**Hand-over after the visit to the toolmakers' group**

They need a tilting rotary table: a hand-cranked work-holder that stands on a milling machine, turns the work and tips it, so that angled faces, hole circles and arcs are cut in one clamping. Their present fixtures mean re-clamping for every angle.

What they ask for:

- Work up to 180 mm across. 125 kg with the table level, 60 kg at any other tilt, centre of gravity up to 60 mm off the clamping face.
- A full turn, and any tilt from level to upright. Rotation read to 15 seconds of arc, tilt to 3 minutes.
- Locked for cutting, it holds 60 N m about the turning axis and 200 N m about the tilt axis.
- Arcs are fed by hand against 30 N m. No crank needs more than 50 N.
- The work must spin freely by hand for centring. A tilted load must not run down if someone forgets the lock.
- Clamping face no higher than 200 mm when level. Plan room: 430 mm across the machine's slot, 400 mm along it.
- Under 70 kg. It goes on and off by shop crane.

It must fit their machines' 14 mm T-slots (M12 bolts), their clamp sets for 12 mm T-slots to ISO 299, and their Morse 3 centres.

It lives in coolant and chips and is used daily. Owners want to take up wear themselves, without new parts.

We expect 600 a year. This is a premium product: accuracy and long life sell it, though machine hours still count.

Our works builds machine-tool accessories. Two limits: the gear hobber feeds only along a gear's axis, never into it, and every piece leaves its machine finished, so nothing is machined after assembly.

# The design

**Where the tilt axis goes**

The worst load for the tilt is 60 kg upright. Its moment depends on how far the clamping face stands from the tilt axis, so I settle that first.

A plate hinged at its edge is the simple layout. With the hinge 100 mm out and about 110 mm below the face, the load's centre lies hypot(100, 170) = 197 mm from it, and 589 N gives 116 N m. If the head hangs on two trunnions with the axis 60 mm under the face, the arm is 120 mm and the moment 71 N m. I take the trunnions and design for 95 N m, which leaves room for the head's own imbalance.

The housing's lower front edge swings on a radius of about 107 mm. An axis 120 mm above the machine table leaves 13 mm for the base's floor and clearance. The level face then stands at 180 mm.

The head has to get between its two bearings. I cast only the right upright with the base. The left upright is a separate gear case, screwed and dowelled to a flat side, which also holds the tilt gears. The head is lowered in, the right trunnion enters from outside, and the gear case closes the left. Both trunnions are 60 mm steel with 0.04 mm of play.

**Turning the platter**

The platter is 200 mm across and 30 mm thick, in grey iron, with four 12 mm T-slots 20 mm deep. A hardened sleeve in its middle holds the Morse 3 socket. The platter rests on a ring seat about 171 to 198 mm across, turns on a 68 mm journal, and is kept from lifting by a plate below. Less its oil groove, the seat has about 6,000 mm², so 125 kg presses on it with 0.2 N/mm².

A worm drives a 90-tooth wheel of module 1.75. Its 157.5 mm pitch circle fits under the platter, and one turn gives 4°, which is 240 minutes. A plain dial reading 15 seconds would need 960 lines, 0.33 mm apart on a 102 mm dial. I engrave 240 lines, 1.3 mm apart, and put a vernier on the fixed collar that reads 10 seconds.

That dial would foul the right upright if the worm ran parallel to the tilt axis: its edge would come within 43.5 mm of the axis, and the upright has a 53 mm radius. Turning the worm 8° rearward moves the edge out to 61 mm.

For free spinning, the worm runs in a sleeve bored 3 mm off centre. A 95° swing draws it 4.3 mm out, against a working tooth depth of 3.5 mm. A stop screw sets the mesh. Backed off by up to 10° of swing, it brings the worm 0.40 mm closer and takes up 2 × 0.40 × tan 20° = 0.29 mm of tooth play. A cotter locks the sleeve.

**Tilting by hand**

One 40:1 worm stage, about 0.43 efficient, would need 95 / (40 × 0.43) = 5.5 N m at the crank. At 50 N that is a 110 mm crank, and with the worm under its wheel the shaft is only 68 mm above the machine table. I add a 9:1 stage in front, which makes 360:1, or 1° a turn. With 0.26 overall efficiency, the 55 mm crank needs 95 / (360 × 0.26 × 0.055) = 18 N.

The crank goes at the rear. On the gear case's side, wheel and grip would reach 261 mm from the centre and make the table about 462 mm wide, over the 430 mm allowed.

A dial on this crank would be easy to read, but 0.08 mm of tooth play at the tilt wheel's 40 mm radius is already 7 minutes. I read the head itself instead: a degree disc on the right trunnion against a 30-part vernier on the base, which reads 2 minutes.

**Holding still under the cutter**

The platter clamp pushes a wedge-ended shoe into a vee in the worm wheel's drum. Only the lower flank bears, so the platter is drawn down on its seat. A plain radial pad would press it sideways only. With 150 N on the lever at 103 mm, the M16 screw gives about 15.5 / (0.2 × 0.016) = 4,850 N. At a friction of 0.1, the shoe, seat and journal together hold about 41 + 26 + 17 = 84 N m.

For the tilt, an M12 bolt pulls a hooked shoe that pinches a rim on the housing against the gear case. At 65 N m the bolt pulls 27 kN, and the shoe's lever leaves 16.6 kN at the rim. Two faces at 72 mm radius and a friction of 0.12 hold about 290 N m.

**Making it**

The base, housing and gear case are grey iron sand castings with 1° draft and 3 mm of machining stock; 600 a year pays for patterns. The platter, the two handwheels and the dividing wheel are iron too. Worms are 42CrMo4, and the tilt drive's two wheels are aluminium bronze.

The hobber could cut plain helical wheels, but these touch their worms at a point. I want throated wheels, which bear along lines, and a hob must feed inward to make them. So the teeth are ball-milled on a five-axis machine. I expect these three wheels to be the table's dearest pieces, and that is the price of line contact in this works.

Dials, trunnions and sleeves are turned; the cover, guard and pointer are laser cut. Bearings, standard screws, parallel keys, oilers, eyebolts and the tilt crank's grip are bought.

**Putting it together**

The Morse sleeve is pressed into the platter and the worm wheel screwed beneath. This unit is lowered into the housing and the retaining plate fitted. The worm goes in with its sleeve swung out of mesh, then cotter, collar, dial, handwheel and clamp.

The gear case is built aside: trunnion and tilt wheel first, then the tilt worm from below and the crank's worm from behind. The lock shoe stands in its seat in the base before the head is lowered in. The right trunnion and disc follow, then the gear case, the dowel and screws through the tilt wheel, the cover and the lock bolt. Then the level stop is set and the vernier fitted.

**Against the brief**

- **Work 180 mm across:** met when level, as the platter is 200 mm across and the uprights end at 120 + 53 = 173 mm, below its face; missed for thick work upright. The work then reaches down to 30 mm above the machine table, and the front hold-down nut stands about 40 mm high, starting some 40 mm in front of the platter. The tilt axis and its gears must rise 15 mm, so that the work clears the nut by 30 + 15 - 40 = 5 mm. That takes plain nuts and short bolts at the front, as a high nut would reach 24 + 3 + 18 = 45 mm with foot and washer.
- **125 kg and 60 kg:** the seat and trunnion pressures are low, at 0.2 N/mm² and, even with load and table all on one trunnion, 185 × 9.81 / (60 × 30) = 1 N/mm², but the tilt wheel's tooth flanks see an estimated 450 N/mm² at 95 N m. Their wear and the table's stiffness are to be tested.
- **Travel:** met. The platter turns fully; the tilt runs from an adjustable level stop to 91°.
- **Reading:** rotation 10 seconds on the scale against 15, met; the wheel's own tooth errors are to be tested, since 10 seconds is only 0.004 mm at its pitch circle. Tilt 2 minutes on the scale, but neighbouring vernier lines differ by only 0.03 mm, so it needs a magnifier and a test. The rotation dial reads the worm, so the operator must approach from one side: new tooth play is worth 3.5 minutes.
- **Locks:** 84 and 290 N m estimated against 60 and 200; to be tested. Clamping can push the platter across its 0.04 mm journal play, and the work with it, so a closer journal fit must be worked out before release.
- **Crank force:** about 40 N for arcs with 125 kg aboard, nearly half of it from the dividing worm's plain bearings, and 18 N for tilt at a friction of 0.10 in the gears, with about a tenth more for the trunnions and 9 N for the brake below. At 0.17 in the gears their efficiency falls to 0.144, so tilt takes 95 / (360 × 0.144 × 0.055) = 33 N, about 46 N with trunnions and brake, and arcs come up to 50 N, estimated; to be tested. That leaves arcs no margin, so the dividing handwheel must grow from 125 to 150 mm, which brings them to 50 × 125 / 150 = 42 N. The tilt crank's grip passes 25 mm above the machine table, which is tight for the fingers; the raised axis makes it 40 mm. The dividing handwheel has a bush for a grip but carries none, so arcs are fed by its rim.
- **Free spinning:** met for light work, as the worm swings clear of the wheel. With 125 kg aboard the plain seat still drags with about 1,226 × 0.1 × 0.092 = 11 N m, so heavy work turns stiffly. At the platter's rim that is 11 / 0.1 = 110 N: will the toolmakers accept it, or pay for a rolling seat and a stronger clamp? Without the plain seat's friction the platter lock would hold only 41 + 17 = 58 N m.
- **No running down:** the tilt worm's lead angle is 4.8°, against a friction angle near 6°. The margin is thin under vibration; to be tested. A friction brake on the tilt crank's shaft, which owners can tighten as it wears, must hold the load alone: at most 95 / 360 = 0.26 N m reaches it, so 0.5 N m is ample and costs 0.5 / 0.055 = 9 N at the crank.
- **Height and plan:** met, at 180 mm (195 mm once raised) against 200, about 387 mm across the slot against 430 and 363 mm along it against 400.
- **Mass:** 60.3 kg, met with 9.7 kg left for the changes. Crane lifting is only partly met: both eyebolts sit low on the front, so the table hangs tipped and needs a steadying sling. They are also pulled crosswise to their threads, where their 140 kg rating doesn't hold; to be tested. The eyes must move to the tops of both uprights, above the centre of gravity, and be screwed out after each lift, as the dividing dial passes only 61 - 53 = 8 mm over the right upright; their exact place and their rating under a slanting sling are to be worked out.
- **Machine slot, clamps and centres:** met by 14 mm keys and bolt slots, 12 mm T-slots and the Morse 3 socket.
- **Coolant and chips:** the platter's rim covers its seat, the tilt gears are enclosed and the base drains through its floor. Sealing is to be tested: the seat, the worm's sleeve and the trunnions run without seal rings, and must get them if coolant creeps in.
- **Taking up wear:** met for the dividing mesh, platter lift and the dividing worm's end play. The tilt worm's nut sits under a pressed-in sealing cap, which may need replacing, so it must become a screwed one. Missed for the tilt drive's two meshes, whose centres are fixed, and for the plain bores of journal and trunnions; the vernier and the lock make the mesh play harmless for setting and cutting. Will the toolmakers accept these fixed fits?
- **Finished pieces only:** met, but the two trunnion bores then line up only as well as the dowels place them, and the Morse socket, ground before it is pressed in, runs only as true as its fit. Both are to be tested on the first tables; the dowel holes' tolerance must first be worked out against the trunnions' 0.04 mm play.
- **Cost:** not costed. The five-axis hours for 3 × 600 = 1,800 toothed wheels a year must be worked out before patterns are ordered.

**Next steps**

1. Draw the raised axis, the brake, the moved eyes, the screwed cap, the larger dividing handwheel, the closer journal fit and the vernier's magnifier: the model below lacks them and can't be released without them.
2. Ask the toolmakers both questions before patterns are ordered.

design.py (build123d, millimetres) builds the pieces and their assembly, and ends with product, the parts list, where each made piece names the folder of its shop programs. Its other words: bodies: what moves as one, the first standing still; joins: how the copies of a body hold; joints: a tree, each at 0 in the pose drawn; stops: copies that meet at the end of a range; couples: gears, screws, belts and cables; followers: pushed along until they touch; order: each copy with the way it comes from, and how far; show: about six seconds of the product at work; stands: false if it is held, hung or bolted down; mounted: what a wall, door or bench holds; carries: the load of its use; yearly: how many are made in a year; spec: the ratings, loads, sizes and flows of such a product. Part 1 of 3:

FILE: design.py
"""Manual tilting rotary table: 200 mm platter driven 90 to 1, tilt 0 to 90 degrees at 1 degree a turn."""
from functools import cache
from math import acos, asin, atan2, cos, degrees, hypot, pi, radians, sin, sqrt, tan

from build123d import *


TILT, TURN = 38, -36
AXIS_Z = 120  # height of the tilt axis
DRAFT, STOCK = 1, 3  # castings
PLAY, PRESS, EDGE = 0.04, 0.02, 0.5  # running fits, press fits, chamfers
LEAD_IN = 1  # chamfer at the mouth of a casting's bore
PITCH = {4: 0.7, 5: 0.8, 6: 1, 8: 1.25, 10: 1.5, 12: 1.75, 16: 2}  # ISO coarse threads
CORE = {4: 3.3, 5: 4.2, 6: 5, 8: 6.8, 10: 8.5, 12: 10.2, 16: 14}
CLEAR = {4: 4.5, 5: 5.5, 6: 6.6, 8: 9, 10: 11, 12: 13}
FINE = 1.5  # pitch of the screwed bushes
KEYS = {4: (2.5, 1.8), 5: (3, 2.3)}  # DIN 6885 by width: depth in the shaft, depth in the hub
LINE_W, LINE_ANGLE, TICK_SHORT, TICK_LONG = 0.15, 60, 3, 4.5  # engraved ticks

# Base
FOOT_W, FOOT_FRONT, FOOT_REAR, FOOT_H, LEDGE = 200, -123, 173, 24, 30
BOLT_SLOT, BOLT_SLOT_IN = 14, 15
BOLT_Y = (FOOT_FRONT + BOLT_SLOT_IN, FOOT_REAR - BOLT_SLOT_IN)
FRONT, REAR, KNEE_Z, BODY_H = -69, 140, 30, 60
JOINT_X, INNER_PAD_X, UPRIGHT_IN, SIDE_X, PAD_X = -106, 107.5, 110.5, 136.5, 138.5
UPRIGHT_R, PAD_R, STEP_Y, STEP_Z = 53, 49, 77, 68
DRAIN_D, CRADLE_R = 54, 90
HOLLOW = [(DRAIN_D / 2, 4.5), (86, 12), (114, 64)]
KEY_W, KEY_L, KEY_H, KEYWAY_DEPTH = 14, 20, 9, 5  # for a 14 mm machine T-slot
KEY_Y, KEYWAY_END = (BOLT_Y[0] + 19, BOLT_Y[1] - 19), 10
STOP_BOLT_Y, STOP_SEAT_Z = 122, 58
EYE_Z, EYE_Y, EYE_X, CASE_EYE_X, EYE_BOSS_D = 27, -72, 120, -132, 24
EYE_OUTER, EYE_INNER, EYE_COLLAR, EYE_COLLAR_H, EYE_SHANK = 36, 20, 20, 6, 13  # DIN 580 M8
OILER_X, OILER_ANGLE, OILER_D, OILER_L, OILWAY_D = 122, 153, 6, 6, 3
PLATE_T, PIN_D, PIN_L, PIN_IN = 0.8, 2, 4, 3.5
NAME_PLATE, KEY_PLATE, MESH_PLATE = (52, 26), (34, 16), (33, 8)

# Trunnions and tilt scale
TRUNNION_D, TRUNNION_L, SPIGOT_D, SPIGOT_L = 60, 33.2, 30, 4
CHEEK_X = -JOINT_X - 0.05  # the housing's two faces
DISC_X = CHEEK_X + TRUNNION_L
TRUNNION_PCD, DOWEL_D, DOWEL_L, DOWEL_IN = 43, 8, 80, 12  # the tilt wheel's dowel ends just under the case cover, which shuts it in
DISC_D, DISC_FLAT_D, DISC_RIM, DISC_T, DISC_SEAT, DISC_TICKS = 105, 68, 4, 10, 4.5, 121
VERNIER_IN, VERNIER_OUT, VERNIER_ARC, VERNIER_T = 52.7, 68, 72, 4.5
VERNIER_SCREW, VERNIER_PIN = (60, 29), (64, 22)  # radius, degrees from the middle
VERNIER_DIVISIONS = 30  # over 29 degrees: reads 2 minutes
VERNIER_STEP, VERNIER_ZERO = (VERNIER_DIVISIONS - 1) / VERNIER_DIVISIONS, 270 + (VERNIER_DIVISIONS - 1) / 2

# Gear case and tilt drive
CASE_X, CASE_Z, CASE_REAR, CASE_SHOULDER = -175.5, 3, 115, (78, 145)
CASE_KNEE, NIPPLE_AT, NIPPLE_SEAT, NIPPLE_WAY = (CASE_REAR, 118), 10, 12, 30
ROOM_X, ROOM_R, ROOM_Z, ROOM_REAR, THRUST_X, THRUST_D = -134, 45, 52, 70, -139, 72
CASE_SCREWS, CASE_SEAT_X, CASE_DOWELS = [(-46, 18), (96, 16), (96, 38)], -161, [(-29, 11), (70, 24)]
COVER_T, COVER_SCREWS = 2, [(-45, 44), (40, 44), (79, 60), (79, 122), (42, 149), (-45, 95)]
CAP_X, CAP_Z, CAP_D, CAP_T, CAP_HOLE = -147, 70, 40, 7, 30
CAP_WALL, CAP_SQUEEZE = 1.2, 0.3
TILT_M, TILT_TEETH, TILT_FACE, TILT_WORM_D = 2, 40, 18, 24
INPUT_M, INPUT_TEETH, INPUT_FACE, INPUT_WORM_D, INPUT_STARTS = 1.5, 18, 14, 18, 2
TILT_X, TILT_Y = -DISC_X - TILT_FACE / 2, (TILT_M * TILT_TEETH + TILT_WORM_D) / 2
INPUT_X, INPUT_Z = TILT_X + (INPUT_M * INPUT_TEETH + INPUT_WORM_D) / 2, 88
GEAR_Z, GEAR_HUB_D, GEAR_HUB_L, GEAR_KEY_L = INPUT_Z - AXIS_Z, 20, 6, 16  # along the tilt worm, from its mesh
TILT_JOURNAL, TILT_HALF, TILT_TOP, TILT_ROOM, TILT_FOOT = 12, 14, 26, 1, -110
RACE_D, RACE_T, RACE_H = 26, 3, 9  # thrust ball bearing 51101
PLUG_D, PLUG_THREAD, PLUG_HEAD, PLUG_SEAT_Z, PLUG_THREAD_L = 33, 36, 46, 8, 15
PLUG_L = INPUT_Z - INPUT_FACE / 2 - GEAR_HUB_L - RACE_H - PLUG_SEAT_Z
PLUG_PCD, PLUG_HEAD_T, PLUG_ROOM, PLUG_FLOOR = 37, 4.5, 28, 27
INPUT_PILOT, INPUT_NECK, INPUT_SHAFT, INPUT_SEAT = 10, 14, 16, 12
INPUT_TIP, INPUT_NOSE, INPUT_HALF, INPUT_SHOULDER = -29, -17, 12, 92  # along the shaft, from its mesh
BEARING_D, BEARING_W, BEARING_INNER, BEARING_OUTER, BEARING_FIT = 32, 10, 18.4, 25.6, 0.01  # sealed ball bearing 6201 on a k6 seat
CLIP_D, CLIP_T, CLIP_GROOVE = 33.7, 1.2, 1.3  # DIN 472 for a 32 bore
BUSH_D, BUSH_THREAD, BUSH_HEAD, BUSH_FLATS, BUSH_FLAT_L, BUSH_THREAD_L = 22, 24, 40, 36, 16, 16
BUSH_START, BUSH_SEAT, BUSH_END = 36, 60, 106
CRANK_D, CRANK_HUB, CRANK_L, CRANK_RIM, CRANK_RADIUS, CRANK_DISH_D, CRANK_DISH = 125, 30, 36, 12, 55, 94, 6
GRIP_D, GRIP_L, GRIP_PIN, GRIP_COLLAR, GRIP_STUD = 16, 50, 7, 10, 10

# Tilt lock and stop
SECTOR_R, SECTOR_IN, SECTOR_TRACK, TRACK_W = 77, -93, 66, 4.5
STOP_R, STOP_DEPTH, PAST_LEVEL, PAST_UPRIGHT = 55, 6, 3, 1  # both ends leave room to set the angle
LOCK_R, SHOE_W, SHOE_IN, SHOE_OUT, SHOE_LIP, SHOE_HEEL = 86, 28, 68, 110, 8, 5
SHOE_SEAT, SHOE_PLAY = 27, 0.3
GUARD_IN, GUARD_OUT, GUARD_T, GUARD_ARC, GUARD_SCREWS = 78, 88, 4, (216, 256), (237, 251)

# Housing: x along the tilt axis, z along the platter's axis
BOWL_R, TOP, BELLY, BOTTOM, SEAT_Z = 105.5, 29, -28, -51, 30
WELL_R, WELL_FLOOR, BOSS_D, BOSS_TOP, BOSS_END = 84, -44, 88, 22, -53
BLOCK_LEFT, BLOCK_REAR, BLOCK_RIGHT, LUG_W, LUG_CORNER = -73, 131, 103, 66, (98, -61)
SKEW = 8  # the worm's axis against the tilt axis
NOSE, NOSE_FRONT, NOSE_REAR = 117, -30, 32.5  # the face at the handwheel, along and across the worm
CLAMP_Z, CLAMP_FACE, STOP_PAD_Z = -31, 127.5, -45
POINTER_ANGLE, POINTER_KNOB_R, POINTER_W, POINTER_L, POINTER_T = 45, 110, 19, 18, 1.5
KNOB_FLATS, KNOB_H, KNOB_NECK, KNOB_STUD, KNOB_DISH_D, KNOB_DISH = 11, 15.5, 7.5, 9.5, 8, 0.5
OIL_RING_R, OIL_RING_DEPTH, OIL_CUP, OIL_AT, MESH_OILER, SUMP_AT = 92, 1, 9, 58, (-17, 12), (0, -72)

# Platter
PLATTER_D, FACE_Z, RINGS, RING_DEPTH = 200, 60, (102, 152), 0.8
SLOTS, SLOT_W, SLOT_HEAD, SLOT_HEAD_H, SLOT_DEPTH, SLOT_END, SLOT_EDGE = 4, 12, 19, 8, 20, 47, 1  # ISO 299 T-slot 12
JOURNAL_D, REGISTER_D, REGISTER_L, REGISTER_PRESS = 68, 96, 6, 0.04  # the worm wheel's screws draw it onto a tight register
GALLERY_D, GALLERY_MOUTH, GALLERY_Z, GALLERY_ANGLE, DRIP_R = 5, 7, 45, 120, 37
TAPER_HEAD, RECESS_D, RECESS_H = 42, 30, 6
TAPER_OD, TAPER_HEAD_L, TAPER_L, TAPER_SINK = 38, 12, 90, 0.3  # the head stays under the platter's face
MORSE_D, MORSE_SLOPE = 23.825, 0.0502  # Morse taper 3
RETAINER_D, RETAINER_T, RETAINER_HOLE, RETAINER_PCD = 90, 8, 26, 55
WHEEL_M, WHEEL_TEETH, WHEEL_FACE, WHEEL_Z, WORM_D = 1.75, 90, 14, 4, 31.5
DRUM_D, DRUM_END, WHEEL_PCD, WHEEL_SEAT, WHEEL_TAP = 148, -41, 116, -32.5, 20
VEE_Z, VEE_W, VEE_DEPTH, VEE_ANGLE = CLAMP_Z + 2, 16, 4, 120  # a blunt vee spares the iron round the clamp shoe

# Rotation drive: z along the worm, from its mesh
CENTRES = (WHEEL_M * WHEEL_TEETH + WORM_D) / 2
BACKLASH = {WHEEL_M: 0.04, TILT_M: 0.04, INPUT_M: 0.1}  # taken off wheel and worm alike; the input pair runs without shims
WORM_HALF, WORM_JOURNAL, WORM_SEAT, WORM_SHOULDER, WORM_END = 18, 20, 14, 149, 210.5
SLEEVE_D, SLEEVE_START, SLEEVE_NECK, THROW, THROW_ANGLE, SWING, TAKE_UP = 42, 40, 30, 3, 125, 95, 10
FLANGE_D, FLANGE_END, FLANGE_R, LIMIT_ANGLE, LIMIT_D = 62, 132, 26, -45, 4
MESH_STOP_AT, MESH_STOP_L = 122, 12
COLLAR_SCREWS, COLLAR_BORE, COLLAR_SEAT = (85, 170, 255), 34, 136
COTTER_AT, COTTER_OFFSET, COTTER_SEAT, COTTER_WASHER_D, COTTER_WASHER_T = 95, 19, 26, 17, 3
COTTER_D, COTTER_TOP, COTTER_FOOT, COTTER_ROOM, COTTER_BOSS = 20, -6, -29, 2, 46
DIAL_D, COLLAR_START, COLLAR_END, DIAL_END, DIAL_BORE, DIAL_GAP = 102, 130, 140.5, 156, 72, 0.2
DIAL_TICKS, COLLAR_TICKS, INDEX_ANGLE = 240, 13, 130  # the dial reads 1 minute, the collar 10 seconds
CARRIER_D, CARRIER_FLANGE, CARRIER_STEP_D, CARRIER_END, CARRIER_ROOM = 100, 159, 68, 163, 56
HANDWHEEL_D, NECK_D, RIM_START, RIM_END, DISH_D, DISH_FLOOR_D, DISH_Z = 125, 64, 193, 208, 86, 58, 197
GRIP_AT, GRIP_BUSH_D, GRIP_BUSH_L, PULLER_PCD = (33, -41), 10, 12, 46

# Platter clamp: z outward from the platter's axis
PLUNGER_D, PLUNGER_TIP, PLUNGER_END = 14, 2, 100
GUIDE_AT, GUIDE_SLOT, GUIDE_DEPTH, GUIDE_DOG, GUIDE_L = 94, 8, 3, 4, 16  # a dog-point screw keeps the shoe's wedge level
CLAMP_THREAD, HUB_D, HUB_START, HUB_END, LEVER_AT = 16, 26, 138, 161, 150
SHIM_T, CLAMPED = 0.5, -50  # shims behind the shoe set the angle at which the lever locks, 18 degrees for 0.1
REST_R, REST_FLOOR, REST_L = 20, 119, 36  # the pin on which the released lever rests
LEVER_D, LEVER_END, LEVER_ANGLE, LEVER_THREAD = 8, 102, 25, 12
LEVER_ROOT_D, LEVER_ROOT, LEVER_TAPER = 10, 1, (30, 50)
LEVER_KNOB_D, LEVER_KNOB_NECK, LEVER_KNOB_L = 17, 12, 27

UP, DOWN = (Align.CENTER, Align.CENTER, Align.MIN), (Align.CENTER, Align.CENTER, Align.MAX)
SLOPE, FLANK, WEDGE = (tan(radians(a)) for a in (DRAFT, 20, VEE_ANGLE / 2))
LINE_DEPTH = LINE_W / 2 / tan(radians(LINE_ANGLE / 2))


def polar(r, angle, about=(0, 0)):
    return about[0] + r * cos(radians(angle)), about[1] + r * sin(radians(angle))


def ring_of(circle, count, start=0):
    return [polar(circle / 2, start + k * 360 / count) for k in range(count)]


def touch(point, r, side):
    """The angle at which a line from point (y, z) touches the circle r about the tilt axis."""
    y, z = point[0], point[1] - AXIS_Z
    return degrees(atan2(z, y) + side * acos(r / hypot(y, z)))


def facing(origin, z_dir, x_dir):
    return Location(Plane(origin, x_dir=x_dir, z_dir=z_dir))


def left(x):
    """A face that looks to -x; its own x runs to the front, its y upward."""
    return facing((x, 0, 0), (-1, 0, 0), (0, -1, 0))


def right(x):
    return facing((x, 0, 0), (1, 0, 0), (0, 1, 0))


def on_left(x, places):
    return [left(x) * Pos(-y, z) for y, z in places]


def on_right(x, places):
    return [right(x) * Pos(y, z) for y, z in places]


def pins_of(plate):
    return [(side * (plate[0] / 2 - PIN_IN), 0) for side in (-1, 1)]


TILT_AXIS = (0, AXIS_Z)
FRONT_ANGLE = touch((FRONT, KNEE_Z), UPRIGHT_R, -1)
FRONT_NORMAL = (0, *polar(1, FRONT_ANGLE))
OILER_WAY = (0, *polar(1, OILER_ANGLE))
OILERS = [facing((x, *polar(UPRIGHT_R - 1, OILER_ANGLE, TILT_AXIS)), OILER_WAY, (1, 0, 0)) for x in (OILER_X, -OILER_X)]
EYES = [facing((x, EYE_Y, EYE_Z), (0, -1, 0), (1, 0, 0)) for x in (EYE_X, CASE_EYE_X)]
CAP_PLACE = facing((CAP_X, FRONT + 0.5 + (CAP_Z - KNEE_Z) * tan(radians(FRONT_ANGLE - 180) * -1), CAP_Z), FRONT_NORMAL, (1, 0, 0))
NAME_PLACE = right(SIDE_X) * Pos(0, -STOCK) * Rot(-DRAFT, 0, 0) * Pos(3, 25)
KEY_PLATE_PLACE = facing((75, FOOT_FRONT, -STOCK), (0, -1, 0), (1, 0, 0)) * Rot(-DRAFT, 0, 0) * Pos(0, 15)
VERNIER_SCREWS, VERNIER_PINS = ([polar(r, 270 + side * a) for side in (-1, 1)] for r, a in (VERNIER_SCREW, VERNIER_PIN))
GUARD_R = (GUARD_IN + GUARD_OUT) / 2
GUARD_HOLES = [polar(GUARD_R, a, TILT_AXIS) for a in GUARD_SCREWS]
TRUNNION_SCREWS, TRUNNION_DOWEL = ring_of(TRUNNION_PCD, 3, 90), (0, -TRUNNION_PCD / 2)
PLUG_PLACE = facing((TILT_X, TILT_Y, PLUG_SEAT_Z), (0, 0, -1), (1, 0, 0))
INPUT_LINE = facing((INPUT_X, TILT_Y, INPUT_Z), (0, 1, 0), (1, 0, 0))
NIPPLE_ANGLE = degrees(atan2(CASE_REAR - CASE_SHOULDER[0], CASE_SHOULDER[1] - CASE_KNEE[1]))
NIPPLE_PLACE = facing((TILT_X, *CASE_SHOULDER), (0, *polar(1, NIPPLE_ANGLE)), (1, 0, 0)) * Pos(0, NIPPLE_AT, -2.5)
# In the housing. The worm's own x points away from the wheel, its y upward.
WORM_LINE = Rot(0, 0, SKEW) * right(0) * Pos(CENTRES, WHEEL_Z)
BORE_AT = polar(THROW, THROW_ANGLE)
SLEEVE_LINE = WORM_LINE * Pos(-BORE_AT[0], -BORE_AT[1])
COTTER_LINE = SLEEVE_LINE * Pos(COTTER_OFFSET, 0, COTTER_AT) * Rot(-90, 0, 0)
MESH_STOP = Rot(0, 0, LIMIT_ANGLE) * facing((FLANGE_R, -LIMIT_D / 2, MESH_STOP_AT), (0, -1, 0), (1, 0, 0))  # on the sleeve's line
HEAD_OILERS = [facing((MESH_OILER[0], BLOCK_REAR - 1, MESH_OILER[1]), (0, 1, 0), (1, 0, 0)), WORM_LINE * right(NOSE_REAR - 1.5) * Pos(0, OIL_AT)]
PLATTER_OILER = Rot(0, 0, GALLERY_ANGLE) * right(PLATTER_D / 2 - 1) * Pos(0, GALLERY_Z)
SUMP_PLACE = Location((*SUMP_AT, BOTTOM), (180, 0, 0))
CLAMP_LINE = facing((0, 0, CLAMP_Z), (0, 1, 0), (0, 0, 1))
GUIDE_PLACE = left(GUIDE_DEPTH - PLUNGER_D / 2) * Pos(0, GUIDE_AT)  # on the clamp's line
REST_PLACE = CLAMP_LINE * Pos(*polar(REST_R, LEVER_ANGLE + degrees(asin((LEVER_ROOT_D + DOWEL_D) / 2 / REST_R))), REST_FLOOR)
POINTER_PLACE = Rot(0, 0, POINTER_ANGLE) * Pos(POINTER_KNOB_R, 0, SEAT_Z)
MESH_PLACE = Rot(0, 0, SKEW) * Pos(107, 93, TOP) * Rot(0, 0, 90)


# ---------------------------------------------------------------- features that many pieces share

def hole(d, depth, above=0):
    """A plain hole down from each current location."""
    with Locations((0, 0, above)):
        Cylinder(d / 2, depth + above, align=DOWN, mode=Mode.SUBTRACT)


def lead_in(d, size=LEAD_IN):
    Cone(d / 2, d / 2 + size, size, align=DOWN, mode=Mode.SUBTRACT)


def oilway(depth):
    """A ball oiler's seat, and the way on from it."""
    hole(OILER_D, OILER_L, above=2)
    hole(OILWAY_D, depth)


def tapped(d, depth):
    """A blind ISO thread, drilled three pitches deeper."""
    hole(d, depth)
    hole(CORE[d], depth + 3 * PITCH[d])


def drafted(length, width, height):
    """A block on z = 0 that narrows upward."""
    with BuildPart() as block:
        with BuildSketch():
            Rectangle(length, width)
        extrude(amount=height, taper=2 * DRAFT)
    return block.part


def stepped(start, *steps, bore=False):
    """The outline (r, z) of steps (diameter, end[, chamfer]), with every standing edge broken."""
    way, points = -1 if bore else 1, []
    for k, (d, end, *own) in enumerate(steps):
        r, c = d / 2, own[0] if own else EDGE
        first = c and (k == 0 or way * (d - steps[k - 1][0]) > 2 * c)
        last = c and (k == len(steps) - 1 or way * (d - steps[k + 1][0]) > 2 * c)
        points += [(r - way * c, start), (r, start + c)] if first else [(r, start)]
        points += [(r, end - c), (r - way * c, end)] if last else [(r, end)]
        start = end
    return points


def section(outside, inside=None):
    """The half section between two outlines (r, z), ready to revolve."""
    inside = inside or [(0, outside[0][1]), (0, outside[-1][1])]
    return Face(Wire.make_polygon([(r, 0, z) for r, z in outside + inside[::-1]]))


def grooves(*rings):
    """Square grooves and thread reliefs: (root diameter, from, to)."""
    for d, z0, z1 in rings:
        revolve(section([(d / 2 + 15, z0), (d / 2 + 15, z1)], [(d / 2, z0), (d / 2, z1)]), mode=Mode.SUBTRACT)


def key_seat(shaft, width, length, middle):
    """A closed keyway on the shaft's +x side."""
    add(key_on(shaft, width, middle) * make_key(width, length), mode=Mode.SUBTRACT)


def keyway(bore, width):
    Box(bore / 2 + KEYS[width][1], width, 500, align=(Align.MIN, Align.CENTER, Align.CENTER), mode=Mode.SUBTRACT)


def root_width(module):
    return pi * module / 2 + BACKLASH[module] - 2.5 * module * FLANK


def throat(module, count, worm):
    """A worm wheel's outer radius, and the centre and radius of the hollow in its rim."""
    return module * (count + 3) / 2, (module * count + worm) / 2, worm / 2 - module


def tooth_gap(module, count, face, worm, starts):
    """The gap on +x that a right-hand worm leaves as it rolls through its wheel."""
    pitch, reach = module * count / 2, worm / 2 + 1.25 * module
    centres, slices = pitch + worm / 2, []

    def flank(r, z, side):
        def swept(a):  # how far round the wheel the worm's flank reaches, with the wheel turned by a
            across = centres - r * cos(a)
            half = root_width(module) / 2 + (reach - hypot(across, z)) * FLANK
            return side * a + (half - side * (r * sin(a) - starts * module / 2 * atan2(z, across))) / pitch

        span = acos(min((centres - sqrt(reach ** 2 - z ** 2)) / r, 1))
        return Vector(*polar(r, side * degrees(max(swept(span * k / 50) for k in range(-50, 51)))), z)

    for z in [(face / 2 + 0.2) * k / 3 for k in range(-3, 4)]:
        radii = [centres - sqrt(reach ** 2 - z ** 2) + 2.9 * module * (k / 6) ** 1.5 for k in range(7)]
        rise, fall = ([flank(r, z, side) for r in radii[::-side]] for side in (-1, 1))
        slices.append(Wire([Edge.make_spline(rise, parameters=range(7)), Edge.make_line(rise[-1], fall[0]),
                            Edge.make_spline(fall, parameters=range(7)), Edge.make_line(fall[-1], rise[0])]))
    return Solid.make_loft(slices)


def teeth(module, count, face, worm, starts=1):
    """A throated rim about z = 0, which wraps its worm and bears on it along lines; a tooth stands on +x."""
    outer, centres, hollow = throat(module, count, worm)
    with BuildPart() as rim:
        Cylinder(outer, face)
        Torus(centres, hollow, mode=Mode.SUBTRACT)
        with PolarLocations(0, count, 180 / count):
            add(tooth_gap(module, count, face, worm, starts), mode=Mode.SUBTRACT)
    return rim.part


def worm_thread(module, worm, half, starts=1):
    """Cuts a right-hand 20 degree worm from -half to half; a groove passes +x at z = 0."""
    root, lead = worm / 2 - 1.25 * module, pi * module * starts
    low, rise = root_width(module) / 2, 2.4 * module
    high = low + rise * FLANK
    groove = section([(root + rise, -high), (root + rise, high)], [(root, -low), (root, low)])
    turn = Solid.sweep(groove, Wire([Edge.make_helix(lead, lead, root)]), is_frenet=True)
    reach = int((half + high) / (pi * module)) + 1
    window = Solid.make_cylinder(worm, 2 * half + 2, Plane.XY.offset(-half - 1))
    for k in range(-reach - starts, reach + 1):
        part = turn.moved(Location((0, 0, k * pi * module))) & window
        if part and part.volume > 0.01:
            add(part, mode=Mode.SUBTRACT)


def rim_ticks(d, z, way, marks):
    """Vee lines that run from the edge at z along a rim; marks are (angle, length)."""
    vee = Face(Wire.make_polygon([(d / 2 - LINE_DEPTH, 0, z), (d / 2 + LINE_DEPTH, -LINE_W, z), (d / 2 + LINE_DEPTH, LINE_W, z)]))
    add(Compound([Rot(0, 0, a) * Solid.extrude(vee, (0, 0, way * length)) for a, length in marks]), mode=Mode.SUBTRACT)


def face_ticks(lines):
    """Vee lines between two points of a face, as a pointed cutter leaves them."""
    cutters, high = [], 1.5 * LINE_DEPTH
    wide = high * tan(radians(LINE_ANGLE / 2))
    for a, b in lines:
        a, b = Vector(a) - (0, 0, LINE_DEPTH), Vector(b) - (0, 0, LINE_DEPTH)
        side = (b - a).cross(Vector(0, 0, 1)).normalized() * wide
        cutters.append(Solid.extrude(Face(Wire.make_polygon([a, a + side + (0, 0, high), a - side + (0, 0, high)])), b - a))
    add(Compound(cutters), mode=Mode.SUBTRACT)


# ---------------------------------------------------------------- base

@cache
def base_casting():
    rear_angle = touch((STEP_Y, STEP_Z), UPRIGHT_R, 1)
    front, crown, back = (polar(UPRIGHT_R, a, TILT_AXIS) for a in (FRONT_ANGLE, 90, rear_angle))
    with BuildPart() as casting:
        with BuildSketch(Plane.YZ) as side:
            with BuildLine():
                Polyline(back, (STEP_Y, STEP_Z), (REAR - 3, STEP_Z), (REAR, -STOCK), (FRONT - 0.7, -STOCK), (FRONT, KNEE_Z), front)
                ThreePointArc(front, crown, back)
            make_face()
            fillet(side.vertices().sort_by_distance((STEP_Y, STEP_Z))[0], 20)
            fillet(side.vertices().sort_by_distance((FRONT, KNEE_Z))[0], 30)
        extrude(amount=SIDE_X + 1, both=True)
        with BuildSketch(Plane.XY.offset(-STOCK)):
            with Locations((JOINT_X - STOCK - 1, 0)):
                Rectangle(SIDE_X - JOINT_X + STOCK + 1, 400, align=(Align.MIN, Align.CENTER))
        extrude(amount=200, taper=DRAFT, mode=Mode.INTERSECT)
        with BuildSketch(Plane.XZ):  # all but the right upright ends at the body's top
            Polygon((-150, BODY_H), (UPRIGHT_IN, BODY_H), (UPRIGHT_IN + 120 * SLOPE, BODY_H + 120), (-150, BODY_H + 120), align=None)
        extrude(amount=200, both=True, mode=Mode.SUBTRACT)
        fillet(casting.edges().filter_by(Axis.Y).sort_by_distance((UPRIGHT_IN, 0, BODY_H))[0], 4)
        outer = casting.faces().sort_by(Axis.X)[-1].edges().filter_by(lambda e: e.center().Z > 0)
        fillet(outer, 2.5)
        add(foot_blank())
        with BuildSketch(Plane.XZ) as hollow:  # room for the platter's swing, with a chip drain
            Polygon((0, -STOCK), (DRAIN_D / 2 - 0.5, -STOCK), *HOLLOW, (0, HOLLOW[-1][1]), align=None)
            fillet(hollow.vertices().sort_by_distance(HOLLOW[1])[0], 55)
        revolve(axis=Axis.Z, mode=Mode.SUBTRACT)
        with Locations(left(JOINT_X + 30) * Pos(0, AXIS_Z)):  # cradle under the sector
            Cylinder(CRADLE_R, 40, align=UP, mode=Mode.SUBTRACT)
        with BuildSketch(Plane.YZ.offset(SIDE_X - 6)):  # pad for the disc and the vernier
            with Locations(TILT_AXIS):
                Circle(PAD_R)
                add(arc_strip(PAD_R - 5, VERNIER_OUT + 1, VERNIER_ARC + 3))
        extrude(amount=PAD_X + 2 - SIDE_X + 6)
        with Locations(right(INNER_PAD_X) * Pos(TILT_AXIS)):
            Cone(UPRIGHT_R - 1, UPRIGHT_R - 0.2, 6, align=UP)
        with Locations(EYES[0] * Pos(0, 0, -8)):
            Cone(EYE_BOSS_D / 2 + 3, EYE_BOSS_D / 2 - 1, 10, align=UP)
    return casting.part


def foot_blank():
    top, high = FOOT_H + 1.5, FOOT_H + 14
    front, rear = (FRONT - 0.3, top), (REAR - 1, top)
    with BuildPart() as foot:
        with BuildSketch(Plane.YZ) as side:
            Polygon((FOOT_FRONT, -STOCK), (FOOT_REAR, -STOCK), (FOOT_REAR, top), rear, (REAR - 3, high), (FRONT + 3, high), front, (FOOT_FRONT, top), align=None)
            fillet(side.vertices().sort_by_distance(front)[0], 12)
            fillet(side.vertices().sort_by_distance(rear)[0], 3)
        extrude(amount=FOOT_W, both=True)
        with BuildSketch(Plane.XY.offset(-STOCK)):
            with Locations((0, (FOOT_FRONT + FOOT_REAR) / 2)):
                RectangleRounded(FOOT_W, FOOT_REAR - FOOT_FRONT, 3)
        extrude(amount=BODY_H, taper=DRAFT, mode=Mode.INTERSECT)
    return foot.part


def arc_strip(inner, outer, angle):
    """A piece of a ring, centred under the origin."""
    ends = 270 - angle / 2, 270, 270 + angle / 2
    with BuildSketch() as strip:
        with BuildLine():
            near, far = (ThreePointArc(*(polar(r, a) for a in ends)) for r in (inner, outer))
            Line(near @ 0, far @ 0)
            Line(near @ 1, far @ 1)
        make_face()
    return strip.sketch


def make_base():
    with BuildPart() as base:
        add(base_casting())
        split(bisect_by=Plane.XY)
        split(bisect_by=Plane.YZ.offset(JOINT_X))
        split(bisect_by=Plane.YZ.offset(PAD_X), keep=Keep.BOTTOM)
        with Locations((0, FOOT_FRONT, FOOT_H), (0, FOOT_REAR, FOOT_H)):
            Box(FOOT_W + 2, 2 * LEDGE, 5, align=UP, mode=Mode.SUBTRACT)
        with BuildSketch():
            with Locations((0, FOOT_FRONT), (0, FOOT_REAR)):
                SlotCenterToCenter(2 * BOLT_SLOT_IN, BOLT_SLOT, rotation=90)
        extrude(amount=FOOT_H, mode=Mode.SUBTRACT)
        with BuildSketch():  # keyways
            with Locations(*[(0, (bolt + key) / 2) for bolt, key in zip(BOLT_Y, KEY_Y)]):
                SlotCenterToCenter(abs(KEY_Y[0] - BOLT_Y[0]) + 2 * KEYWAY_END, KEY_W, rotation=90)
        extrude(amount=KEYWAY_DEPTH, mode=Mode.SUBTRACT)
        with Locations(*[Location((0, y, KEYWAY_DEPTH), (180, 0, 0)) for y in KEY_Y]):
            tapped(5, 9)
        with BuildSketch(Plane.XY.offset(AXIS_Z - SHOE_OUT - SHOE_PLAY)):  # holds the lock shoe in line with its bolt
            with Locations((JOINT_X, 0)):
                RectangleRounded(2 * SHOE_SEAT, SHOE_W + 2 * SHOE_PLAY, 5)
        extrude(amount=BODY_H, mode=Mode.SUBTRACT)
        with Locations((0, STOP_BOLT_Y, STOP_SEAT_Z)):
            hole(22, 0, above=4)
            tapped(10, 24)
        with Locations(*on_left(JOINT_X, CASE_SCREWS)):
            tapped(10, 18)
        with Locations(*on_left(JOINT_X, CASE_DOWELS)):
            hole(DOWEL_D, 13)
        with Locations(right(PAD_X) * Pos(TILT_AXIS)):
            hole(TRUNNION_D, PAD_X - INNER_PAD_X)
            lead_in(TRUNNION_D)
            with Locations(*VERNIER_SCREWS):
                tapped(4, 9)
            with Locations(*VERNIER_PINS):
                hole(3, 7)
        with Locations(EYES[0]):
            hole(EYE_BOSS_D + 6, 0, above=3)
            tapped(8, 15)
        with Locations(OILERS[0]):
            oilway(UPRIGHT_R - TRUNNION_D / 2)
        for place, plate in (NAME_PLACE, NAME_PLATE), (KEY_PLATE_PLACE, KEY_PLATE):
            with Locations(*[place * Pos(p) for p in pins_of(plate)]):
                hole(PIN_D, PIN_L + 1)
    return base.part


def make_locating_key():
    with BuildPart() as key:
        Box(KEY_W - 0.02, KEY_L, KEY_H, align=UP)
        with Locations((0, 0, KEY_H)):
            hole(CLEAR[5], KEY_H)
            hole(9, 5.5)
    return key.part


def make_plate(size):
    with BuildPart() as plate:
        with BuildSketch():
            RectangleRounded(*size, 1.5)
            with Locations(*pins_of(size)):
                Circle(PIN_D / 2 + 0.15, mode=Mode.SUBTRACT)
        extrude(amount=PLATE_T)
    return plate.part


def make_name_plate():
    return make_plate(NAME_PLATE)


def make_key_plate():
    return make_plate(KEY_PLATE)


def make_mesh_plate():
    return make_plate(MESH_PLATE)


# ---------------------------------------------------------------- gear case and tilt drive

def gear_room():
    with BuildSketch() as room:
        with Locations(TILT_AXIS):
            Circle(ROOM_R + 0.5)
        Polygon((-56, ROOM_Z), (ROOM_REAR, ROOM_Z), (ROOM_REAR, 131), (0, 131), (0, 87), (-50, 87), align=None)
        fillet(room.vertices().filter_by(lambda v: v.Y < 140 and v.X != 0), 4)
    return room.sketch


@cache
def case_casting():
    front, crown, back = (polar(UPRIGHT_R, a, TILT_AXIS) for a in (FRONT_ANGLE, 100, touch(CASE_SHOULDER, UPRIGHT_R, 1)))
    open_side = Plane.YZ.offset(CASE_X - STOCK)
    with BuildPart() as casting:
        with BuildSketch(open_side) as side:
            with BuildLine():
                Polyline(back, CASE_SHOULDER, CASE_KNEE, (CASE_REAR, CASE_Z), (FRONT, CASE_Z), (FRONT, KNEE_Z), front)
                ThreePointArc(front, crown, back)
            make_face()
            fillet(side.vertices().group_by(Axis.Y)[0], 3)
            fillet([side.vertices().sort_by_distance(p)[0] for p in (CASE_SHOULDER, CASE_KNEE, (FRONT, KNEE_Z))], 20)
        extrude(amount=JOINT_X - CASE_X + 2 * STOCK, taper=DRAFT)
        with BuildSketch(open_side):
            add(gear_room())
        extrude(amount=ROOM_X - CASE_X + STOCK, taper=DRAFT, mode=Mode.SUBTRACT)
        fillet(casting.faces().filter_by(Axis.X).sort_by(Axis.X)[1].edges(), 3)
        with Locations(left(ROOM_X) * Pos(TILT_AXIS)):
            Cone(THRUST_D / 2 + 1, THRUST_D / 2, ROOM_X - THRUST_X + 2, align=UP)
        with Locations(EYES[1] * Pos(0, 0, -8)):
            Cone(EYE_BOSS_D / 2 + 3, EYE_BOSS_D / 2 - 1, 10, align=UP)
    return casting.part


def make_gear_case():
    with BuildPart() as case:
        add(case_casting())
        split(bisect_by=Plane.YZ.offset(CASE_X))
        split(bisect_by=Plane.YZ.offset(JOINT_X), keep=Keep.BOTTOM)
        with Locations(left(THRUST_X) * Pos(TILT_AXIS)):
            hole(THRUST_D + 4, 0, above=5)
            hole(TRUNNION_D, JOINT_X - THRUST_X)
            lead_in(TRUNNION_D)
        with Locations(*on_left(CASE_SEAT_X, CASE_SCREWS)):
            hole(CLEAR[10], JOINT_X - CASE_SEAT_X)
            hole(18, 0, above=CASE_SEAT_X - CASE_X)
        with Locations(*on_left(CASE_X, COVER_SCREWS)):
            tapped(5, 10)
        with Locations(*on_right(JOINT_X, [(0, AXIS_Z - LOCK_R)])):
            hole(CLEAR[12], JOINT_X - CASE_X)
        with Locations(*on_right(JOINT_X, [*CASE_DOWELS, (0, AXIS_Z - STOP_R)])):
            hole(DOWEL_D, 15)
        with Locations(*on_right(JOINT_X, GUARD_HOLES)):
            tapped(4, 9)
        with Locations(PLUG_PLACE):  # the tilt worm's bore, from below
            hole(PLUG_HEAD + 1, 0, above=PLUG_SEAT_Z)
            hole(PLUG_THREAD, PLUG_THREAD_L + 2)
            hole(PLUG_THREAD - FINE, PLUG_THREAD_L + 6)
            hole(PLUG_D, AXIS_Z + TILT_HALF + TILT_ROOM - PLUG_SEAT_Z)
            hole(TILT_JOURNAL, AXIS_Z + TILT_TOP + TILT_ROOM - PLUG_SEAT_Z)
        with Locations(INPUT_LINE * Pos(0, 0, BUSH_SEAT)):  # the input shaft's bore, from behind
            hole(BUSH_HEAD + 2, 0, above=5)
            hole(BUSH_THREAD, BUSH_THREAD_L + 2)
            hole(BUSH_THREAD - FINE, BUSH_THREAD_L + 6)
            hole(BUSH_D, BUSH_SEAT - INPUT_NOSE + 1)
            hole(INPUT_PILOT, BUSH_SEAT - INPUT_TIP + 2)
        with Locations(NIPPLE_PLACE):  # grease goes onto the tilt worm, and down it to the input worm
            hole(NIPPLE_SEAT, 0, above=4)
            tapped(6, 8)
            hole(OILWAY_D, NIPPLE_WAY)
        with Locations(CAP_PLACE):
            hole(CAP_D, CAP_T, above=2)
            hole(CAP_HOLE, 16)
        with Locations(EYES[1]):
            hole(EYE_BOSS_D + 6, 0, above=3)
            tapped(8, 15)
        with Locations(OILERS[1]):
            oilway(UPRIGHT_R - TRUNNION_D / 2)
    return case.part


def make_case_cover():
    r, corner, low = UPRIGHT_R - 4, (-60, 38), (86, 38)
    front, crown, back = (polar(r, a, TILT_AXIS) for a in (touch(corner, r, -1), 100, touch((low[0], 136), r, 1)))
    with BuildPart() as cover:
        with BuildSketch() as outline:
            with BuildLine():
                Polyline(back, (low[0], 136), low, corner, front)
                ThreePointArc(front, crown, back)
            make_face()
            fillet([outline.vertices().sort_by_distance(p)[0] for p in (corner, low, (low[0], 136))], 8)
            with Locations((0, AXIS_Z - LOCK_R)):
                Circle(13.5, mode=Mode.SUBTRACT)
            with Locations(*COVER_SCREWS):
                Circle(CLEAR[5] / 2, mode=Mode.SUBTRACT)
        extrude(amount=COVER_T)
    return cover.part


TRUNNION = stepped(-SPIGOT_L, (SPIGOT_D - 0.02, 0), (TRUNNION_D - PLAY, TRUNNION_L), (SPIGOT_D - 0.02, TRUNNION_L + SPIGOT_L))


def make_trunnion():
    with BuildPart() as trunnion:
        revolve(section(TRUNNION))
        with Locations((0, 0, TRUNNION_L)):
            with Locations(*TRUNNION_SCREWS):
                hole(CLEAR[5], TRUNNION_L)
            with Locations(TRUNNION_DOWEL):
                hole(DOWEL_D, TRUNNION_L)
    return trunnion.part


def disc_height(r):
    return DISC_T - (DISC_T - DISC_RIM) * (2 * r - DISC_FLAT_D) / (DISC_D - DISC_FLAT_D)


DISC = [(DISC_D / 2 - 0.3, 0), (DISC_D / 2, 0.3), (DISC_D / 2, DISC_RIM), (DISC_FLAT_D / 2, DISC_T)]
DISC_BORE = [(SPIGOT_D / 2 + EDGE, 0), (SPIGOT_D / 2, EDGE), (SPIGOT_D / 2, SPIGOT_L + 0.5), (0, SPIGOT_L + 0.5)]
DISC_LINES = [[(*polar(r, VERNIER_ZERO - k), disc_height(r)) for r in (DISC_D / 2 + 0.3, DISC_D / 2 - (7 if k % 5 == 0 else 4))] for k in range(DISC_TICKS)]


def make_tilt_disc():
    with BuildPart() as disc:
        revolve(section(DISC, [*DISC_BORE, (0, DISC_T)]))
        with Locations(*[(*p, DISC_SEAT) for p in TRUNNION_SCREWS]):
            hole(CLEAR[5], DISC_SEAT)
            hole(9, 0, above=DISC_T)
        face_ticks(DISC_LINES)
    return disc.part


VERNIER_LINES = [[(*polar(r, VERNIER_ZERO - k * VERNIER_STEP), VERNIER_T) for r in (VERNIER_IN - 0.3, VERNIER_IN + (6 if k % 5 == 0 else 3.5))] for k in range(VERNIER_DIVISIONS + 1)]


def make_tilt_vernier():
    with BuildPart() as vernier:
        with BuildSketch():
            add(arc_strip(VERNIER_IN, VERNIER_OUT, VERNIER_ARC))
        extrude(amount=VERNIER_T)
        with Locations((0, 0, VERNIER_T)):
            with Locations(*VERNIER_SCREWS):
                CounterSinkHole(CLEAR[4] / 2, 4.5, counter_sink_angle=90)
            with Locations(*VERNIER_PINS):
                hole(3, VERNIER_T)
        face_ticks(VERNIER_LINES)
    return vernier.part


def make_tilt_wheel():
    with BuildPart() as wheel:
        add(teeth(TILT_M, TILT_TEETH, TILT_FACE, TILT_WORM_D))
        revolve(section(stepped(-TILT_FACE / 2, (SPIGOT_D, TILT_FACE / 2), bore=True)), mode=Mode.SUBTRACT)
        with Locations((0, 0, TILT_FACE / 2)):
            with Locations(*TRUNNION_SCREWS):
                hole(CLEAR[5], TILT_FACE)
            with Locations(TRUNNION_DOWEL):
                hole(DOWEL_D, TILT_FACE)
    return wheel.part


GEAR_MIDDLE, NUT_SEAT = GEAR_Z - GEAR_HUB_L / 2, PLUG_SEAT_Z + PLUG_FLOOR - RACE_H - AXIS_Z
TILT_RELIEF = (7.8, NUT_SEAT - 2, NUT_SEAT + 0.5)
TILT_WORM = stepped(TILT_FOOT, (10, TILT_RELIEF[2], 1), (TILT_JOURNAL - PLAY, GEAR_Z + INPUT_FACE / 2), (18, -TILT_HALF), (TILT_WORM_D + 2 * TILT_M, TILT_HALF, 1), (TILT_JOURNAL - PLAY, TILT_TOP, 1))


def make_tilt_worm():
    """Its nut draws a thrust bearing against each side of the plug, and takes out the end play; the thread's ends touch nothing."""
    with BuildPart() as worm:
        revolve(section(TILT_WORM))
        grooves(TILT_RELIEF)
        worm_thread(TILT_M, TILT_WORM_D, TILT_HALF)
        key_seat(TILT_JOURNAL, 4, GEAR_KEY_L, GEAR_MIDDLE)
    return worm.part


GEAR_END = -INPUT_FACE / 2 - GEAR_HUB_L
GEAR_BORE = stepped(GEAR_END, (TILT_JOURNAL, INPUT_FACE / 2), bore=True)


def make_intermediate_gear():
    with BuildPart() as gear:
        add(teeth(INPUT_M, INPUT_TEETH, INPUT_FACE, INPUT_WORM_D, INPUT_STARTS))
        Cylinder(GEAR_HUB_D / 2, -GEAR_END, align=DOWN)
        revolve(section(GEAR_BORE), mode=Mode.SUBTRACT)
        keyway(TILT_JOURNAL, 4)
    return gear.part


PLUG = stepped(-PLUG_HEAD_T, (PLUG_HEAD, 0), (PLUG_THREAD, PLUG_THREAD_L, 1), (PLUG_D - 0.02, PLUG_L, 1))
PLUG_BORE = stepped(-PLUG_HEAD_T, (PLUG_ROOM, PLUG_FLOOR), (TILT_JOURNAL, PLUG_L), bore=True)
PLUG_RELIEF = (PLUG_THREAD - 2.5, 0, 3)


def make_thrust_plug():
    with BuildPart() as plug:
        revolve(section(PLUG, PLUG_BORE))
        grooves(PLUG_RELIEF)
        with Locations(*[Location((*p, -PLUG_HEAD_T), (180, 0, 0)) for p in ring_of(PLUG_PCD, 2)]):
            hole(4, PLUG_HEAD_T)  # for a pin spanner
    return plug.part


CRANK_START = INPUT_SHOULDER + BEARING_W
CRANK_END = CRANK_START + CRANK_L - CRANK_DISH
INPUT_WORM = stepped(INPUT_TIP, (INPUT_PILOT - PLAY, INPUT_NOSE, 1), (INPUT_NECK, -INPUT_HALF), (INPUT_WORM_D + 2 * INPUT_M, INPUT_HALF),
                     (INPUT_SHAFT, INPUT_SHOULDER, 0.3), (INPUT_SEAT + BEARING_FIT, CRANK_START), (INPUT_SEAT - 0.02, CRANK_END - 1), (10, CRANK_END + 13, 1))
INPUT_RELIEFS = [(INPUT_NECK, INPUT_HALF, -INPUT_NOSE), (7.8, CRANK_END - 1, CRANK_END + 2)]
INPUT_KEY = (CRANK_START + CRANK_END) / 2


def make_input_worm():
    with BuildPart() as worm:
        revolve(section(INPUT_WORM))
        grooves(*INPUT_RELIEFS)
        worm_thread(INPUT_M, INPUT_WORM_D, INPUT_HALF, INPUT_STARTS)
        key_seat(INPUT_SEAT, 4, 20, INPUT_KEY)
    return worm.part


BUSH = stepped(BUSH_START, (BUSH_D - 0.02, BUSH_SEAT - BUSH_THREAD_L), (BUSH_THREAD, BUSH_SEAT, 0.9), (BUSH_HEAD, BUSH_END))
BUSH_BORE = stepped(BUSH_START, (INPUT_SHAFT + 1, INPUT_SHOULDER - 2, 0), (BEARING_OUTER, INPUT_SHOULDER, 0), (BEARING_D, BUSH_END), bore=True)
BUSH_RELIEF = (BUSH_THREAD - 2.5, BUSH_SEAT - 3, BUSH_SEAT)


def make_input_bush():
    with BuildPart() as bush:
        revolve(section(BUSH, BUSH_BORE))
        grooves(BUSH_RELIEF)
        with Locations((0, 0, CRANK_START)):
            hole(CLIP_D, 0, above=CLIP_GROOVE)
        with Locations(*[(0, side * (BUSH_FLATS / 2 + 5), BUSH_SEAT) for side in (-1, 1)]):
            Box(BUSH_HEAD, 10, BUSH_FLAT_L, align=UP, mode=Mode.SUBTRACT)
    return bush.part


CRANK_BACK, CRANK_FLOOR = CRANK_L - CRANK_RIM, CRANK_L - CRANK_DISH
CRANK = [*stepped(0, (BEARING_INNER, 2, 0), (CRANK_HUB, CRANK_BACK - 6))[:-1], (CRANK_HUB / 2 + 6, CRANK_BACK), *stepped(CRANK_BACK, (CRANK_D, CRANK_L, 1.5))]
CRANK_BORE = [*stepped(0, (INPUT_SEAT, CRANK_FLOOR), bore=True), (CRANK_DISH_D / 2 - CRANK_DISH, CRANK_FLOOR), (CRANK_DISH_D / 2, CRANK_L)]


def make_tilt_handwheel():
    with BuildPart() as wheel:
        revolve(section(CRANK, CRANK_BORE))
        keyway(INPUT_SEAT, 4)
        with Locations((0, CRANK_RADIUS, CRANK_L)):
            hole(6, CRANK_RIM)
    return wheel.part


SHOE_T = SECTOR_IN - JOINT_X + SHOE_LIP


def make_lock_shoe():
    """z runs from the heel on the gear case to the back of the lip; y points at the tilt axis."""
    with BuildPart() as shoe:
        with Locations((0, LOCK_R - SHOE_OUT)):
            Box(SHOE_W, SHOE_OUT - SHOE_IN, SHOE_T, align=(Align.CENTER, Align.MIN, Align.MIN))
        with Locations((0, LOCK_R - SHOE_OUT + SHOE_HEEL)):
            Box(SHOE_W, SHOE_OUT, 0.5, align=(Align.CENTER, Align.MIN, Align.MIN), mode=Mode.SUBTRACT)
        with Locations((0, LOCK_R)):  # the arc on the sector's rim keeps the shoe from turning
            Cylinder(SECTOR_R + 0.3, SECTOR_IN - JOINT_X, align=UP, mode=Mode.SUBTRACT)
        with Locations((0, 0, SHOE_T)):
            hole(12, SHOE_T)
    return shoe.part


def make_chip_guard():
    with BuildPart() as guard:
        with BuildSketch():
            with BuildLine() as middle:
                CenterArc(TILT_AXIS, GUARD_R, GUARD_ARC[0], GUARD_ARC[1] - GUARD_ARC[0])
            SlotArc(middle.wire(), GUARD_OUT - GUARD_IN)
            with Locations(*GUARD_HOLES):
                Circle(CLEAR[4] / 2, mode=Mode.SUBTRACT)
        extrude(amount=GUARD_T)
    return guard.part


# ---------------------------------------------------------------- housing and platter

def by_worm(across, along):
    """A point of the housing's plan, measured from the worm's mesh."""
    return tuple((WORM_LINE * Pos(across, 0, along)).position)[:2]


@cache
def housing_casting():
    nose, cheek, kink = NOSE + STOCK + 1, CHEEK_X + STOCK + 1, (20, BLOCK_REAR)
    with BuildPart() as casting:
        with BuildSketch(Plane.XY.offset(TOP)) as plan:
            Circle(BOWL_R)
            Polygon((BLOCK_LEFT, 0), (BLOCK_RIGHT, 0), (BLOCK_RIGHT, 66), by_worm(NOSE_FRONT, nose), by_worm(NOSE_REAR, nose), kink, (BLOCK_LEFT, BLOCK_REAR), align=None)
            Polygon((0, LUG_CORNER[1]), LUG_CORNER, (cheek, -LUG_W / 2), (cheek, LUG_W / 2), (0, LUG_W / 2), align=None)
            nearest = lambda *p: plan.vertices().sort_by_distance(p)[0]
            fillet([nearest(BLOCK_LEFT, BLOCK_REAR), nearest(*kink), nearest(BLOCK_LEFT, 76)], 22)
            fillet([nearest(BLOCK_RIGHT, LUG_W / 2), nearest(BLOCK_RIGHT, 66)], 4)
            fillet([nearest(*LUG_CORNER), nearest(86, LUG_CORNER[1])], 8)
        extrude(amount=BELLY - TOP, taper=DRAFT)
        fillet(casting.faces().sort_by(Axis.Z)[0].edges(), 6)
        fillet(casting.faces().sort_by(Axis.Z)[-1].edges(), 2)
        with BuildSketch(Plane.XZ) as under:  # floor and the pad for the retaining plate
            Polygon((0, BELLY), (95, BELLY), (85, BOTTOM), (BOSS_D / 2 + 6, BOTTOM), (BOSS_D / 2 + 3, BOSS_END - STOCK), (0, BOSS_END - STOCK), align=None)
            fillet(under.vertices().sort_by_distance((85, BOTTOM))[0], 8)
        revolve(axis=Axis.Z)
        with BuildSketch():  # boss for the clamp and the level stop
            with Locations((0, 105)):
                RectangleRounded(38, 2 * (BLOCK_REAR - 1 - 105), 5)
        extrude(amount=STOP_PAD_Z - 2, taper=DRAFT)
        with BuildSketch(Plane.XY.offset(BELLY)):  # boss that takes the cotter's side thrust
            with Locations(tuple(COTTER_LINE.position)[:2]):
                Circle(COTTER_BOSS / 2)
        extrude(amount=-BELLY, taper=-DRAFT)
        with Locations(tuple(COTTER_LINE.position)[:2]):
            Cone(COTTER_BOSS / 2 - BELLY * SLOPE, COTTER_D / 2, COTTER_D / 2, align=UP)
        add(sector_blank())
        with BuildSketch(Plane.XY.offset(TOP)):  # seat, and the pointer's pad
            Circle(PLATTER_D / 2 - 1)
            with Locations(Location(polar(POINTER_KNOB_R - 4, POINTER_ANGLE), POINTER_ANGLE)):
                RectangleRounded(POINTER_L + 8, POINTER_W + 2, 4)
        extrude(amount=SEAT_Z + STOCK - TOP, taper=5)
        with BuildSketch(Plane.XZ) as well:  # the wheel's well round the journal boss
            top = SEAT_Z + STOCK
            Polygon((0, top), (0, BOSS_TOP), (BOSS_D / 2 - 1, BOSS_TOP), (BOSS_D / 2 + 1, WELL_FLOOR), (WELL_R - 5, WELL_FLOOR), (WELL_R, BELLY + 10), (WELL_R + 1.5, top), align=None)
            fillet(well.vertices().group_by(Axis.Y)[0], 3)
        revolve(axis=Axis.Z, mode=Mode.SUBTRACT)
        with Locations((0, 0, BOSS_END - STOCK)):
            Cone(JOURNAL_D / 2 - 5, JOURNAL_D / 2 - STOCK, BOSS_TOP - BOSS_END + STOCK, align=UP, mode=Mode.SUBTRACT)
        with Locations((0, 0, BOSS_TOP)):  # a funnel that leads the journal in and catches its oil
            lead_in(JOURNAL_D - 2 * STOCK - 2, OIL_CUP)
    return casting.part


def sector_blank():
    r = SECTOR_R + STOCK
    with BuildPart() as blank:
        with BuildSketch(Plane.XY.offset(TOP)):
            with Locations((-CHEEK_X - STOCK - 2, 0)):
                Rectangle(CHEEK_X + SECTOR_IN + 2 * STOCK + 3, 2 * r + 1, align=(Align.MIN, Align.CENTER))
        extrude(amount=-TOP - r - 1, taper=DRAFT)
        with BuildSketch(Plane.YZ):
            Circle(r + 1)
            Rectangle(2 * r + 2, TOP, align=(Align.CENTER, Align.MIN))
        extrude(amount=-150, mode=Mode.INTERSECT)
    return blank.part


STOP_ARC = (180 - PAST_UPRIGHT + degrees(0.5 / STOP_R), 270 + PAST_LEVEL)
